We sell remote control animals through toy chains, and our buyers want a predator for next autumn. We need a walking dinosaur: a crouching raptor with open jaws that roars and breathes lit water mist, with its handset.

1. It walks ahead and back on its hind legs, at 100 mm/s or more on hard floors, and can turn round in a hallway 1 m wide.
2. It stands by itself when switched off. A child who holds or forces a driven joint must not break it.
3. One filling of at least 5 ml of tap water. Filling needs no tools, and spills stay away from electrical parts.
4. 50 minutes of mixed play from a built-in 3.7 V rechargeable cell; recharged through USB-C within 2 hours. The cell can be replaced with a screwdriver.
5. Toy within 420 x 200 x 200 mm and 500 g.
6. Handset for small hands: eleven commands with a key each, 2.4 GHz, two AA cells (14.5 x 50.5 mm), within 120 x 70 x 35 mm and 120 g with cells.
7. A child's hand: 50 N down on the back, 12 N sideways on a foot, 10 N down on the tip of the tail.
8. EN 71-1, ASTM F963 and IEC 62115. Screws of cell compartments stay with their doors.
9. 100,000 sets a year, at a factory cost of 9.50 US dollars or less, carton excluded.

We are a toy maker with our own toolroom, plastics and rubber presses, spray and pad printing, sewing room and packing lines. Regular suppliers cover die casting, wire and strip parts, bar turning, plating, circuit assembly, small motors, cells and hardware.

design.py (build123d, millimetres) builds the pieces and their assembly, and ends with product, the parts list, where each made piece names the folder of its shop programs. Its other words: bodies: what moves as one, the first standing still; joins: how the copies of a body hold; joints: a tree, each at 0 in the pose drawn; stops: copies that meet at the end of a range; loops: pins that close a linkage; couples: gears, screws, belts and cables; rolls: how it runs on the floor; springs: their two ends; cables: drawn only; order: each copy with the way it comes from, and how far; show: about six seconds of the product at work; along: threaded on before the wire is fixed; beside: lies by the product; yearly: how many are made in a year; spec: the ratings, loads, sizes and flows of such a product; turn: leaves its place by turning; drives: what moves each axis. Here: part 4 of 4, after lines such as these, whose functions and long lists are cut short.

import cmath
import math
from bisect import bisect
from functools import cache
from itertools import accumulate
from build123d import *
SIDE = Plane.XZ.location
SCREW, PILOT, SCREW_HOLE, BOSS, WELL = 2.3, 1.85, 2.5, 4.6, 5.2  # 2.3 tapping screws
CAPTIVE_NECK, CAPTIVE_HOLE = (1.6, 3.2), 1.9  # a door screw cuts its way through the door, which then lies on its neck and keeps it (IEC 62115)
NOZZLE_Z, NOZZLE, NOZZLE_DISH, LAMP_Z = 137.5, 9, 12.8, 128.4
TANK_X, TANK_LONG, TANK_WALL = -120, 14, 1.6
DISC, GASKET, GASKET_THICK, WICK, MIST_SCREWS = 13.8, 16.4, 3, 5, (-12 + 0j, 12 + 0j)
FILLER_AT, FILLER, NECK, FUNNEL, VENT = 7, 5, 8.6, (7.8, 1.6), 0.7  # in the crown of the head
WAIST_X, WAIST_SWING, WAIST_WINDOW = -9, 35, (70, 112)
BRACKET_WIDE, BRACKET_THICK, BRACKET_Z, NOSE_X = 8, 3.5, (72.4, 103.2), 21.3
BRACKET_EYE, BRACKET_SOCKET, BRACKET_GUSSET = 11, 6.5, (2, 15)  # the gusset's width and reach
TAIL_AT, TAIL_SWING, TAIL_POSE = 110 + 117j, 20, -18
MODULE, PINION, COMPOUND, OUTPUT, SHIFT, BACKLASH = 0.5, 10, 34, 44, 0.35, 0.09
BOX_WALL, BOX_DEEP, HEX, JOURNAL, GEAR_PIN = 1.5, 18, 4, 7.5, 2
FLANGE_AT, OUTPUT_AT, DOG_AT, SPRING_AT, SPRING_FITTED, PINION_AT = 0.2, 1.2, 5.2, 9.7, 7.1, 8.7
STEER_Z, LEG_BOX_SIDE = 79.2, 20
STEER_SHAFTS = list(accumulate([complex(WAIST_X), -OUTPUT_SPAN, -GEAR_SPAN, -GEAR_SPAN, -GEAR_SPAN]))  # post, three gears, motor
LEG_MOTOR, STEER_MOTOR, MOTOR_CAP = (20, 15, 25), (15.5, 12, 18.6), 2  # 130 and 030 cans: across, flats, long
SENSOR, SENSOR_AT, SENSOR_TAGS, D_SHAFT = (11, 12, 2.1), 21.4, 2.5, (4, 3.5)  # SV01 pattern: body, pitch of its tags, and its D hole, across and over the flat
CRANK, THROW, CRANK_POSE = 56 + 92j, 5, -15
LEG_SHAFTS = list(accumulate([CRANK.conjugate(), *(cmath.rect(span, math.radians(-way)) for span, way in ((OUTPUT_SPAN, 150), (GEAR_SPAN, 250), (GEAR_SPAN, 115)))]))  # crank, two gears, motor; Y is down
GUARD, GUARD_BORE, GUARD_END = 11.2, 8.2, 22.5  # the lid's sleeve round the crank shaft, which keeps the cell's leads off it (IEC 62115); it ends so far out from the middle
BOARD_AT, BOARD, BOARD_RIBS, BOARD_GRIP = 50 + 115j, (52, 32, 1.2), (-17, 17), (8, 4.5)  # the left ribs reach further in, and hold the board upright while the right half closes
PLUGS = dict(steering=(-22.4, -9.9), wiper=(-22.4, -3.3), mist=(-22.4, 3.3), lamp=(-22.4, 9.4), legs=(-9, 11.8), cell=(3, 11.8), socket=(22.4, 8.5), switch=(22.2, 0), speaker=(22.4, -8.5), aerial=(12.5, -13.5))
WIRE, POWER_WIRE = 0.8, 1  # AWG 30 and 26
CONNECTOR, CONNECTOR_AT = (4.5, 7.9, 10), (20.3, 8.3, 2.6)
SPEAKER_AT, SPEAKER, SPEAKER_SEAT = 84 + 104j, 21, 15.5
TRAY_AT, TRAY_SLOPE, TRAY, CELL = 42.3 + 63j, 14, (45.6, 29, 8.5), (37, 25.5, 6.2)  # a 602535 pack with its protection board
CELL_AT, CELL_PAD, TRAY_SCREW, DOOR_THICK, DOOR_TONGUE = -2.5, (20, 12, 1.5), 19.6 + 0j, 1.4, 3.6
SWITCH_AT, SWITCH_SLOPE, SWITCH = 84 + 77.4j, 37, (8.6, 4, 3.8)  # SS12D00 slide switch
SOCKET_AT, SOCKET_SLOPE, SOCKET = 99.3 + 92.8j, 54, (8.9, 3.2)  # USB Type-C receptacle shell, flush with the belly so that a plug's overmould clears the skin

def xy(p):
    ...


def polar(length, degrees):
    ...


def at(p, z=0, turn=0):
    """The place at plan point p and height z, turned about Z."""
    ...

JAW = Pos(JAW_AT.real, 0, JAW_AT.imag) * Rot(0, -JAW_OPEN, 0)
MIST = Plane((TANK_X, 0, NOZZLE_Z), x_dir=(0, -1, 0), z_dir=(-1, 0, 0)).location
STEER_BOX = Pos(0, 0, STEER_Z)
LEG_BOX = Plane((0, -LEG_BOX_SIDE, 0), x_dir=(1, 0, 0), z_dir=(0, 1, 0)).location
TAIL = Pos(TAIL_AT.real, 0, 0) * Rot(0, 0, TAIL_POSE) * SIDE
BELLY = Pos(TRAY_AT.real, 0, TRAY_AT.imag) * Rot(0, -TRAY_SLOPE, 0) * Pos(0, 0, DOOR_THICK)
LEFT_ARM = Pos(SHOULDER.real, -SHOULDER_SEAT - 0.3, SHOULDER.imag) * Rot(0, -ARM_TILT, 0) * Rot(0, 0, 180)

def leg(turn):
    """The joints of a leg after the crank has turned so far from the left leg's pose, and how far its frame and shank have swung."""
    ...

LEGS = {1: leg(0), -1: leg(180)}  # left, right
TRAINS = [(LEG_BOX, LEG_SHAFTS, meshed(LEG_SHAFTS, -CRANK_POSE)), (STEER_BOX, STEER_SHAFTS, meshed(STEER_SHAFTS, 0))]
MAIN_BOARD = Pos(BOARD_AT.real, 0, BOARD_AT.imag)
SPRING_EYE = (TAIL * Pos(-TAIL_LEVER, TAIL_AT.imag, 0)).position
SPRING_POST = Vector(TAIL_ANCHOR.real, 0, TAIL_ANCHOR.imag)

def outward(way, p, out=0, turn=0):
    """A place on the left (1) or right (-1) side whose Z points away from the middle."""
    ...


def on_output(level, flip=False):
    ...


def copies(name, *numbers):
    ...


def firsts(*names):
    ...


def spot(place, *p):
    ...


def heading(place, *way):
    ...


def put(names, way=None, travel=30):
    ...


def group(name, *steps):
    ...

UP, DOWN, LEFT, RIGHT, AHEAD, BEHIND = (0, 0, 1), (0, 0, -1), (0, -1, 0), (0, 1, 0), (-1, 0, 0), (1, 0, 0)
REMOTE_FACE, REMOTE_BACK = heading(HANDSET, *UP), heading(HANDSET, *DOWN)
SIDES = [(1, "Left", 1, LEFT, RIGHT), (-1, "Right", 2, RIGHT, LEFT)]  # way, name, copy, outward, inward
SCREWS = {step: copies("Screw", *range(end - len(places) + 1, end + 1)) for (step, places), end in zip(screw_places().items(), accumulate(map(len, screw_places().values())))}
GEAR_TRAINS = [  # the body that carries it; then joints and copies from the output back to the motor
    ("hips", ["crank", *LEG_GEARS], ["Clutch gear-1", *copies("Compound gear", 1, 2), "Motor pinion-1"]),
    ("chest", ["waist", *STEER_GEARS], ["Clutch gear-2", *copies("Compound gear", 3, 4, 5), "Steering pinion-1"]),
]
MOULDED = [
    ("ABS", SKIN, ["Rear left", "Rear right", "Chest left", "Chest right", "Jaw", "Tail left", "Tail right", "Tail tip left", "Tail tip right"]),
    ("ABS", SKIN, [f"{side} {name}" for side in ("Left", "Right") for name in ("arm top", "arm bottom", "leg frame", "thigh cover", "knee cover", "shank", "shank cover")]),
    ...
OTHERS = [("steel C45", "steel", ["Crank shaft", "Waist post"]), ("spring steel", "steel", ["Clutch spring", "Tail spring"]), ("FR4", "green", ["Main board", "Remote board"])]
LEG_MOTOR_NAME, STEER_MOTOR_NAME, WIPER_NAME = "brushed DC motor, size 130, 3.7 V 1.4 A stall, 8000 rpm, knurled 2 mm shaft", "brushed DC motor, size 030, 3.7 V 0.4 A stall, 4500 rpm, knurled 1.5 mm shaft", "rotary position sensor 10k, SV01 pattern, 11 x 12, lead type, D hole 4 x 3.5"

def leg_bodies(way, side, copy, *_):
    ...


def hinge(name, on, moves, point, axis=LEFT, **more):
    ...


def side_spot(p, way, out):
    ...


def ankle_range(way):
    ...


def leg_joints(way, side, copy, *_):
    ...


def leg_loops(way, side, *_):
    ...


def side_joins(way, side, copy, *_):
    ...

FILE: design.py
def output_shaft(name, shaft, copy, place):
    """A hexagon shaft with its clutch, caught between two clips; the second goes in while the spring is held down."""
    way, across = heading(place, *UP), heading(place, *AHEAD)
    stack = [f"Shaft bush-{copy}", *(f"{piece}-{copy}" for piece in ("Clutch gear", "Clutch dog", "Clutch spring")), f"Shaft bush-{copy + 2}"]
    return group(name, put(shaft), put(f"Bush clip-{copy}", across, 7), *(put(piece, way, 65) for piece in stack), put(f"Bush clip-{copy + 2}", across, 7))


def motor(name, pinion, back):
    return group(name.lower(), put(firsts(name, f"{name} rotor")), put(pinion, back, 10))


def leg_steps(way, side, copy, outside, inside):
    name, first, throw = side.lower(), 4 * copy - 3, LEGS[way]["hip"] - CRANK
    return [
        group(f"{name} foot", put(f"Foot-{copy}"), put(f"Sole-{copy}", DOWN, 8)),
        group(f"{name} shank", put(f"{side} shank cover-1"), put(f"@{name} foot", inside, 45), put(f"Ankle washer-{copy}", inside, 8), put(f"{side} shank-1", inside, 25), put(SCREWS["ankle", way], inside, 15)),
        put([f"Guide link-{copy}", f"Drag link-{copy}"], outside, 12),
        put(copies("Pivot screw", first, first + 1), outside, 12),
        put(f"{side} leg frame-1", outside, 20),
        put(f"@{name} shank", outside, 35),
        put(copies("Pivot screw", first + 2, first + 3), outside, 12),
        put(f"Eccentric-{copy}", outside, 25),
        {"put": [f"Crank clip-{copy}"], "path": [heading(SIDE, *xy(throw)), [12 * v for v in outside]]},
        put(f"{side} knee cover-1", outside, 25),
        put(SCREWS["knee", way], inside, 20),
        put(f"{side} thigh cover-1", outside, 20),
        put(SCREWS["thigh", way], outside, 25),
    ]


def arm_steps(way, side, copy, outside, _):
    name = side.lower()
    fitting = [put(f"{side} arm bottom-1"), put(f"{side} arm top-1", heading(LEFT_ARM, *UP), 45), put(f"Wheel-{copy}", heading(LEFT_ARM, *DOWN), 18), put(f"Wheel pin-{copy}", outside, 15)]
    return [group(f"{name} arm", *fitting), put(f"@{name} arm", outside, 20)]


def lead(colour, chest, hips=(), d=WIRE):
    """A wire through points on the chest, then on the hips."""
    stops = [*(("chest", p) for p in chest), *(("hips", p) for p in hips)]
    points = [Vector(*p) for _, p in stops]
    legs = [(b - a).normalized() for a, b in zip(points, points[1:])]
    ways = [legs[0], *((a + b).normalized() for a, b in zip(legs, legs[1:])), legs[-1]]
    return {"d": d, "finish": f"{colour} plastic", "through": [[body, [round(v, 2) for v in p], [round(v, 3) for v in w]] for (body, _), p, w in zip(stops, points, ways)]}


def plug_end(name, dx, dy, way):
    """The last bend of a wire, which comes from the side way and drops into its plug."""
    x, y, z = spot(MAIN_BOARD, PLUGS[name][0] + dx, PLUGS[name][1] + dy, BOARD[2])
    return [(x + 7 * way[0], y + 7 * way[1], z + 3.5), (x + 3.5 * way[0], y + 3.5 * way[1], z + 7.5), (x, y, z + 4), (x, y, z)]


def over_waist(colour, start, lane, plug, pin):
    """The wires of the front body lie side by side above the upper bracket, and cross the waist on its axis."""
    y, z = lane * (WIRE + 0.05), BRACKET_Z[1] + BRACKET_SOCKET + 2.6
    return lead(colour, [*start, (WAIST_X - 2, y, z)], [(-3, y, z - 0.3), (6, y, z - 2.6), (14, y, z - 2.3), (19, (y + PLUGS[plug][1] + pin) / 2, z + 2), *plug_end(plug, 0, pin, AHEAD)])


def cables():
    wires, motor_x = [], STEER_SHAFTS[-1].real
    for k, colour in ((-1, "red"), (1, "black")):
        tag = spot(STEER_BOX, motor_x + 1, k * STEER_MOTOR[0] * 0.36, BOX_DEEP + BOX_WALL + STEER_MOTOR[2] + 1)
        tail = [(-68, 11, 122 + k / 2), (-55, 11.5, 113 + k / 2), (-42, 7, 108 + k / 2)]
        x, y, z = spot(LEG_BOX, LEG_SHAFTS[-1].real + 1, LEG_SHAFTS[-1].imag + k * LEG_MOTOR[0] * 0.36, BOX_DEEP + BOX_WALL + LEG_MOTOR[2] + 1)
        switch = [spot(SIDE * at(SWITCH_AT, 0, SWITCH_SLOPE), k + 1, high, 0) for high in (5.5 + SWITCH[1], 11)]
        socket = [spot(SIDE * at(SOCKET_AT, 0, SOCKET_SLOPE), k, high, 0) for high in (7.2, 11)]
        speaker = [spot(outward(1, SPEAKER_AT, SPEAKER_SEAT), k * 1.5, 7.5, deep) for deep in (-2.3, -4.5)]
        wires += [
            over_waist(colour, [tag, (-49.5, tag[1], 118.4), (-41, k * 2 - 2, 110.5), (-29, -3 + k * 0.43, 108)], -3.5 + k / 2, "steering", k / 2),
            over_waist(colour, [*(spot(MIST, -k * 0.5, high, 1.6) for high in (DISC / 2, 11)), (-122.5, 3 + k / 2, 154 - k / 2), (-121, 9.8, 155 - k / 2), (-104, 10.5, 154 - k / 2), (-88, 8, 139 + k / 2), *((a, b, c + 2) for a, b, c in tail), (-29, 1.3 + k * 0.43, 108)], 1.5 + k / 2, "mist", k / 2),
            over_waist(colour, [(-125.6, k * 1.25, LAMP_Z - 0.2), (-124.4, k * 1.25, 126.9), (-121, k * 1.25, 126), (-105, k * 1.25, 126), (-96, 2 + k, 129), (-82, 7, 126 + k / 2), *tail, (-29, 3 + k * 0.43, 108)], 3.5 + k / 2, "lamp", k / 2),
            lead(colour, [], [(x, y, z), (x + 4, y, z), (x + 8.5 + k, y - 1.5, z + 4), (43 + k, 22, 113), *plug_end("legs", k, 0, RIGHT)], POWER_WIRE),
            lead("white", [], [*switch, (77.5 + k, 1.5 + k, 96), (78.5, 3 + k, 110), *plug_end("switch", 0, k, (0.7, 0.7))]),
            lead(colour, [], [*socket, (85 + k / 2, 6 - k / 2, 112), (83.5 + k / 2, 8.5 - k / 2, 122), *plug_end("socket", 0, -k / 2, BEHIND)[1:]]),
            lead(colour, [], [*speaker, (84 + k, -7.5 + k / 2, 115), (83.5 + k / 2, -8.5 + k / 2, 122), *plug_end("speaker", 0, k / 2, BEHIND)[1:]]),
        ]
    for k, colour in ((-1, "red"), (0, "white"), (1, "black")):
        (x, y, z), lane = spot(STEER_BOX, WAIST_X - SENSOR[0] / 2 - 2.5, k * SENSOR_TAGS, SENSOR_AT + SENSOR[2] / 2), (k - 1) * (WIRE + 0.05)
        plug_x, plug_y, plug_z = CONNECTOR_AT[0], CONNECTOR_AT[1] + 2 * k, CONNECTOR_AT[2]
        cell = [spot(BELLY, *p) for p in ((CELL_AT + CELL[0] / 2, plug_y, 1.4), (plug_x - 1.2, plug_y, 0.9), (plug_x, plug_y, 1.7), (plug_x, plug_y, plug_z))]
        supply = [spot(BELLY, plug_x, plug_y, plug_z + CONNECTOR[2] + high) for high in (0, 2.5)]
        round_guard = [side_spot(CRANK + polar(GUARD / 2 + 1.8, turn), -1, out + 1.6 * k) for turn, out in ((235, 9.5), (180, 12))]
        wires += [
            over_waist(colour, [(x, y, z), (x - 2, y, z + 0.2), (x - 5, lane, z + 4.5), (x - 1, lane, z + 9.3)], k - 1, "wiper", k),
            lead(colour, [], cell, POWER_WIRE),
            lead(colour, [], [*supply, *round_guard, (52 + 2 * k, 18.5, 110), *plug_end("cell", 2 * k, 0, RIGHT)], POWER_WIRE),
        ]
    x, y, z = spot(MAIN_BOARD, *PLUGS["aerial"], BOARD[2])
    return [*wires, lead("white", [], [(x, y, z), (x, y, z + 4), (x - 5, y + 2, z + 10), (x - 24, y + 4, z + 11)])]


STRIDE = (LEGS[1]["ankle"] - LEGS[-1]["ankle"]).real


def gait(turn, waist, sway):
    """One moment of the walk: the floor keeps both soles level, and the tail sways with the steps."""
    ankles = {f"{side.lower()} ankle": round(LEGS[way]["shank"] - leg(turn + 90 - 90 * way)["shank"], 1) for way, side, *_ in SIDES}
    return {"crank": turn, "waist": round(waist, 1), "tail": round(-TAIL_POSE * (1 - math.cos(math.radians(sway))), 1), "roll": round(turn / 180 * STRIDE), **ankles}


product = {
    "name": "Remote control walking raptor with mist",
    "yearly": 100000,
    "pieces": {
        **{name: {"folder": name.lower().replace(" ", "_"), "material": material, "finish": finish} for material, finish, names in MOULDED + OTHERS for name in names},
        "Leg motor": {"bought": LEG_MOTOR_NAME, "finish": "zinc steel", "grams": 16},
        "Leg motor rotor": {"bought": LEG_MOTOR_NAME, "finish": "steel", "grams": 0.8},
        "Steering motor": {"bought": STEER_MOTOR_NAME, "finish": "zinc steel", "grams": 10.3},
        "Steering motor rotor": {"bought": STEER_MOTOR_NAME, "finish": "steel", "grams": 0.4},
        "Centring wiper": {"bought": WIPER_NAME, "finish": "black plastic", "grams": 0.3},
        "Centring wiper rotor": {"bought": WIPER_NAME, "finish": "white plastic", "grams": 0.1},
        "Mist disc": {"bought": "piezo mesh atomiser disc 13.8 mm, 110 kHz, 1.5 W", "finish": "stainless steel", "material": "stainless steel 316", "grams": 0.4},
        "Wick": {"bought": "felt wick rod, 5 mm", "finish": "white felt", "material": "felt", "grams": 0.1},
        "Mouth lamp": {"bought": "LED 3", "finish": "clear"},
        "Speaker": {"bought": "mylar speaker 21 mm, 8 ohm 0.5 W", "finish": "black plastic", "grams": 3.5},
        "Power switch": {"bought": "slide switch SS12D00, 0.5 A", "finish": "black plastic", "grams": 0.4},
        "Charging socket": {"bought": "USB-C socket with its two CC resistors and two leads, 5 V 1 A", "finish": "stainless steel", "grams": 0.8},
        "Cell": {"bought": "lithium polymer pack 602535, 37 x 25.5 x 6.2, 3.7 V 500 mAh, with protection board and 10k thermistor, three leads", "finish": "aluminium", "grams": 11},
        "Cell connector": {"bought": "JST PH in-line plug and socket, 3 poles, 2 A", "finish": "white plastic", "material": "PA6", "grams": 0.4},
        "Cell pad": {"bought": "self-adhesive foam pad 20 x 12 x 1.5", "finish": "black foam", "material": "foam", "grams": 0.1},
        "AA cell": {"bought": "CELL AA", "grams": 23},
        **{f"{name} contact": {"bought": f"slide-in AA cell contact, {kind}", "finish": "nickel", "material": "spring steel", "grams": grams} for name, kind, grams in (("Plus", "button, with board tab", 0.3), ("Minus", "coil spring, with board tab", 0.5), ("Bridge", "button and coil spring", 0.9))},
        "Ankle washer": {"bought": "felt washer 4.8 x 7.2 x 1.5", "finish": "grey felt", "material": "felt", "grams": 0.02},
        "Crank clip": {"bought": "DIN6799 2.3"},
        "Bush clip": {"bought": "DIN6799 3.2"},
        "Gear pin": {"bought": "ISO2338 2x20"},
        "Wheel pin": {"bought": "axle pin 2 x 12, knurled at one end", "finish": "steel", "material": "steel", "grams": 0.3},
        "Screw": {"bought": "TAPPING 2.3x8", "finish": "blackened steel"},
        "Door screw": {"bought": "captive tapping screw 2.3 x 8, blunt, with a neck of 1.6 x 3.2", "finish": "blackened steel", "material": "steel", "grams": 0.35, "threads": [{"male": True, "d": SCREW, "pitch": -1, "from": [0, 0, -CAPTIVE_NECK[1]], "to": [0, 0, -8]}]},
        "Pivot screw": {"bought": "washer-head tapping screw 2.3 x 6", "finish": "blackened steel", "material": "steel", "grams": 0.35, "threads": [{"male": True, "d": SCREW, "pitch": -1, "from": [0, 0, 0], "to": [0, 0, -6]}]},
    },
    "bodies": {
        "hips": firsts("Rear left", "Rear right"),
        "chest": [
            *firsts("Chest left", "Chest right", "Jaw", "Jaw anchor", "Lower teeth", "Tongue", "Upper teeth", "Throat plate", "Mouth lamp", "Tank", "Tank lid", "Disc gasket", "Mist disc", "Wick", "Disc retainer", "Filler plug"),
            *firsts("Left arm top", "Left arm bottom", "Right arm top", "Right arm bottom", "Steering case", "Steering lid", "Steering motor", "Centring wiper"),
            *copies("Eye", 1, 2), *copies("Wheel pin", 1, 2), *copies("Gear pin", 3, 4, 5), *SCREWS["steering"], *SCREWS["chest"], *SCREWS["mist"], *SCREWS["jaw"],
        ],
        "crank": [*firsts("Crank shaft", "Clutch gear", "Clutch dog", "Clutch spring"), *copies("Shaft bush", 1, 3), *copies("Bush clip", 1, 3), *copies("Eccentric", 1, 2), *copies("Crank clip", 1, 2)],
        **{joint: [copy] for _, joints, wheels in GEAR_TRAINS for joint, copy in zip(joints[1:-1], wheels[1:])},
        "leg rotor": ["Leg motor rotor-1", "Motor pinion-1"],
        "steering rotor": ["Steering motor rotor-1", "Steering pinion-1"],
        **leg_bodies(*SIDES[0]),
        **leg_bodies(*SIDES[1]),
        "tail": firsts("Tail arm", "Tail left", "Tail right", "Tail tip left", "Tail tip right"),
    },
    "joins": [
        *side_joins(*SIDES[0]),
        *side_joins(*SIDES[1]),
        *[[f"{a}-1", f"{b}-1", "glue"] for a, b in (("Throat plate", "Chest left"), ("Lower teeth", "Jaw"), ("Tongue", "Jaw"), ("Tail left", "Tail right"), ("Tail tip left", "Tail tip right"))],
        *[[f"{a}-1", f"{b}-1", "press"] for a, b in (("Filler plug", "Tank"), ("Leg motor", "Leg gearbox lid"), ("Steering motor", "Steering lid"))],
        *[[f"{a}-1", f"{b}-1", "glue"] for a, b in (("Mouth lamp", "Throat plate"), ("Speaker", "Rear left"), ("Tail tip left", "Tail left"), ("Cell pad", "Cell tray"), ("Cell connector", "Cell tray"))],
        ["Tank lid-1", "Tank-1", "weld"],
        ["Motor pinion-1", "Leg motor rotor-1", "press"],
        ["Steering pinion-1", "Steering motor rotor-1", "press"],
        *[[f"{name} contact-1", "Remote bottom-1", "press"] for name in ("Plus", "Minus", "Bridge")],
        *[[f"{name} contact-1", "Remote board-1", "solder"] for name in ("Plus", "Minus")],
    ],
    "joints": [
        hinge("crank", "hips", "crank", side_spot(CRANK, 1, 0)),
        hinge("waist", "hips", "chest", [WAIST_X, 0, STEER_Z + BOX_DEEP / 2], UP, range=[-WAIST_SWING, WAIST_SWING]),
        *leg_joints(*SIDES[0]),
        *leg_joints(*SIDES[1]),
        hinge("tail", "hips", "tail", side_spot(TAIL_AT, 1, 0), UP, range=[-TAIL_SWING - TAIL_POSE, TAIL_SWING - TAIL_POSE]),
        *[hinge(joint, body, joint, spot(place, *xy(p), BOX_DEEP / 2), axis) for (body, joints, _), (place, shafts, _), axis in zip(GEAR_TRAINS, TRAINS, (LEFT, DOWN)) for joint, p in zip(joints[1:], shafts[1:])],
    ],
    "stops": [
        *[{"joint": "tail", "at": way * TAIL_SWING - TAIL_POSE, "between": ["Tail arm-1", f"Rear {side}-1"]} for way, side in ((-1, "left"), (1, "right"))],
        *[{"joint": f"{side.lower()} ankle", "at": end, "between": [f"Foot-{copy}", f"{side} shank cover-1"]} for way, side, copy, *_ in SIDES for end in ankle_range(way)],
    ],
    "loops": [*leg_loops(*SIDES[0]), *leg_loops(*SIDES[1])],
    "couples": [{"follows": joints[k + 1], "drive": joints[k], "ratio": -(COMPOUND if k else OUTPUT) / PINION, "between": [wheels[k + 1], wheels[k]]} for _, joints, wheels in GEAR_TRAINS for k in range(len(joints) - 1)],
    "springs": [
        {"copy": "Tail spring-1", "from": ["hips", list(SPRING_POST)], "to": ["tail", list(SPRING_EYE)]},
        *[{"copy": f"Clutch spring-{k + 1}", "from": [body, spot(place, 0, 0, 0)], "to": [body, spot(place, 0, 0, SPRING_FITTED)]} for k, (body, place) in enumerate(zip(("crank", "hips"), on_output(SPRING_AT)))],
    ],
    "drives": [
        {"joint": "crank", "by": firsts("Leg motor", "Leg motor rotor"), "rated": 0.05, "peak": 0.08, "speed": 720},
        {"joint": "waist", "by": firsts("Steering motor", "Steering motor rotor"), "rated": 0.04, "peak": 0.08, "speed": 110},
    ],
    "rolls": {"along": list(AHEAD), "wheels": [["left wheel", "Wheel-1"], ["right wheel", "Wheel-2"]]},
    "beside": ["Remote bottom-1"],
    # Rails: the cell gives 3.7 V, 2.5 A at most, through a resetting fuse and a MOSFET that the belly switch turns on; a regulator gives 3.0 V, 40 mA to radio and controller;
    # the socket brings 5 V, 0.5 A to the charger, which reads the cell's thermistor by the third lead, lights the mouth until the cell is full, and holds that MOSFET off meanwhile.
    # The remote runs on two AA cells, 3 V, 25 mA, through its own fuse.
    # Leg motor (1.4 A) and steering motor (0.4 A): a bridge of four 4 A MOSFETs each, plugs "legs" and "steering". Centring wiper: controller input, plug "wiper".
    # The controller stops the leg motor when its shunt shows over 0.9 A for a second, and the steering motor when the wiper does not follow it.
    # Mist disc: step-up coil and transistor, plug "mist". Mouth lamp: controller output, plug "lamp". Speaker: voice chip, plug "speaker".
    "cables": cables(),
    "order": [
        output_shaft("waist shaft", "Waist post-1", 2, on_output(0)[1]),
        motor("Steering motor", "Steering pinion-1", DOWN),
        group(
            "steering", put("Steering case-1"), put(copies("Gear pin", 3, 4, 5), UP, 25), put("@waist shaft", UP, 35), *(put(f"Compound gear-{k}", UP, 30) for k in (3, 4, 5)),
            put("Steering lid-1", UP, 20), put(SCREWS["steering"], UP, 15), put("@steering motor", UP, 22), put(firsts("Centring wiper", "Centring wiper rotor"), UP, 12),
            put("Waist bracket-1", DOWN, 10), put("Waist bracket-2", UP, 10),
        ),
        output_shaft("crank shaft", "Crank shaft-1", 1, on_output(0)[0]),
        motor("Leg motor", "Motor pinion-1", LEFT),
        put("Leg gearbox case-1"),
        put(copies("Gear pin", 1, 2), RIGHT, 25),
        put("@crank shaft", RIGHT, 45),
        *[put(f"Compound gear-{k}", RIGHT, 25) for k in (1, 2)],
        put("@steering", RIGHT, 20),
        put("Leg gearbox lid-1", RIGHT, 50),
        put(SCREWS["legs"], RIGHT, 15),
        put("@leg motor", RIGHT, 22),
        group("gasket", put("Disc gasket-1"), {"put": ["Mist disc-1"], "from": list(AHEAD), "travel": 5}),
        group("throat", put("Throat plate-1"), put("Mouth lamp-1", BEHIND, 14)),
        group("mist unit", put("Tank-1"), put("Wick-1", AHEAD, 22), put("Tank lid-1", BEHIND, 6), put("@gasket", AHEAD, 8), put("Disc retainer-1", AHEAD, 6), put(SCREWS["mist"], AHEAD, 12), put("@throat", AHEAD, 8)),
        *[group(f"{side.lower()} chest", put(f"Chest {side.lower()}-1"), put(f"Eye-{copy}", inside, 25)) for _, side, copy, _, inside in SIDES],
        put("@left chest", LEFT, 45),
        put(firsts("Jaw anchor", "Upper teeth"), RIGHT, 40),
        put("@mist unit", RIGHT, 35),
        put("@right chest", RIGHT, 45),
        put(SCREWS["chest"], RIGHT, 40),
        put("Filler plug-1", UP, 14),
        group("jaw", put("Jaw-1"), put("Lower teeth-1", heading(JAW, *UP), 10), put("Tongue-1", heading(JAW, *UP), 14)),
        {"put": ["@jaw"], "path": [[4.5 * v for v in heading(JAW, *DOWN)], [-35, 0, -35]]},
        put(SCREWS["jaw"], heading(JAW, *DOWN), 20),
        group("left rear", put("Rear left-1"), put("Speaker-1", RIGHT, 25)),
        put("@left rear", LEFT, 50),
        group("tray", put("Cell tray-1"), put("Cell connector-1", heading(BELLY, *UP), 8)),
        put("@tray", RIGHT, 55),
        put(firsts("Main board", "Power switch", "Charging socket", "Tail arm"), RIGHT, 55),
        put("Tail spring-1", RIGHT, 12),
        put("Rear right-1", RIGHT, 50),
        put(SCREWS["rear"], RIGHT, 42),
        *leg_steps(*SIDES[1]),
        *leg_steps(*SIDES[0]),
        *[put(f"{name}-1", heading(BELLY, *DOWN), 14) for name in ("Cell pad", "Cell")],
        {"put": ["Cell door-1"], "turn": {"at": spot(BELLY, -TRAY[0] / 2 - DOOR_TONGUE, 0, 0), "axis": list(RIGHT), "angle": 12}, "path": [heading(BELLY, 6, 0, -1.3), heading(BELLY, 0, 0, -14)]},
        put("Door screw-1", heading(BELLY, *DOWN), 14),
        *arm_steps(*SIDES[0]),
        *arm_steps(*SIDES[1]),
        group("tip", put("Tail tip right-1"), put("Tail tip left-1", heading(TAIL, *UP), 30)),
        group("tail", put("Tail left-1"), put("@tip", heading(TAIL, *DOWN), 30), put("Tail right-1", heading(TAIL, *DOWN), 20)),
        put("@tail", heading(TAIL, 1, 0, 0), 25),
        group(
            "remote", put("Remote bottom-1"), put(firsts("Plus contact", "Minus contact", "Bridge contact"), REMOTE_BACK, 20), *(put(f"{name}-1", REMOTE_FACE, 15) for name in ("Remote board", "Key mat", "Remote top")),
            put(SCREWS["remote"], REMOTE_BACK, 28), put(copies("AA cell", 1, 2), REMOTE_BACK, 18), put("Remote door-1", REMOTE_BACK, 6), put(copies("Door screw", 2, 3), REMOTE_BACK, 10),
        ),
        put("@remote", UP, 20),
    ],
    "show": [
        *[{"move": gait(turn, WAIST_SWING * math.sin(math.radians(max(turn - 360, 0) / 3)), turn / 2), "seconds": 0.11, "steady": True} for turn in range(30, 1441, 30)],
        {"light": True, "seconds": 1},
    ],
    "spec": {
        "size": [None, 175, 180],
        "grams": 500,  # an estimate: 410 for the toy, 90 for the remote with its cells
        "volts": 3.7,
        "run_hours": 0.83,
        "loads": [{"on": "Rear left-1", "newtons": 50, "way": list(DOWN), "at": [50, -5, 133]}, {"on": "Foot-1", "newtons": 12, "way": list(LEFT)}, {"on": "Tail tip left-1", "newtons": 10, "way": list(DOWN)}],  # a child's hand
        "flows": [{"of": "water", "bar": 0, "in": spot(MIST, 0, 28, -FILLER_AT), "out": spot(MIST, 0, -WICK, -TANK_WALL - 1)}],
    },
}
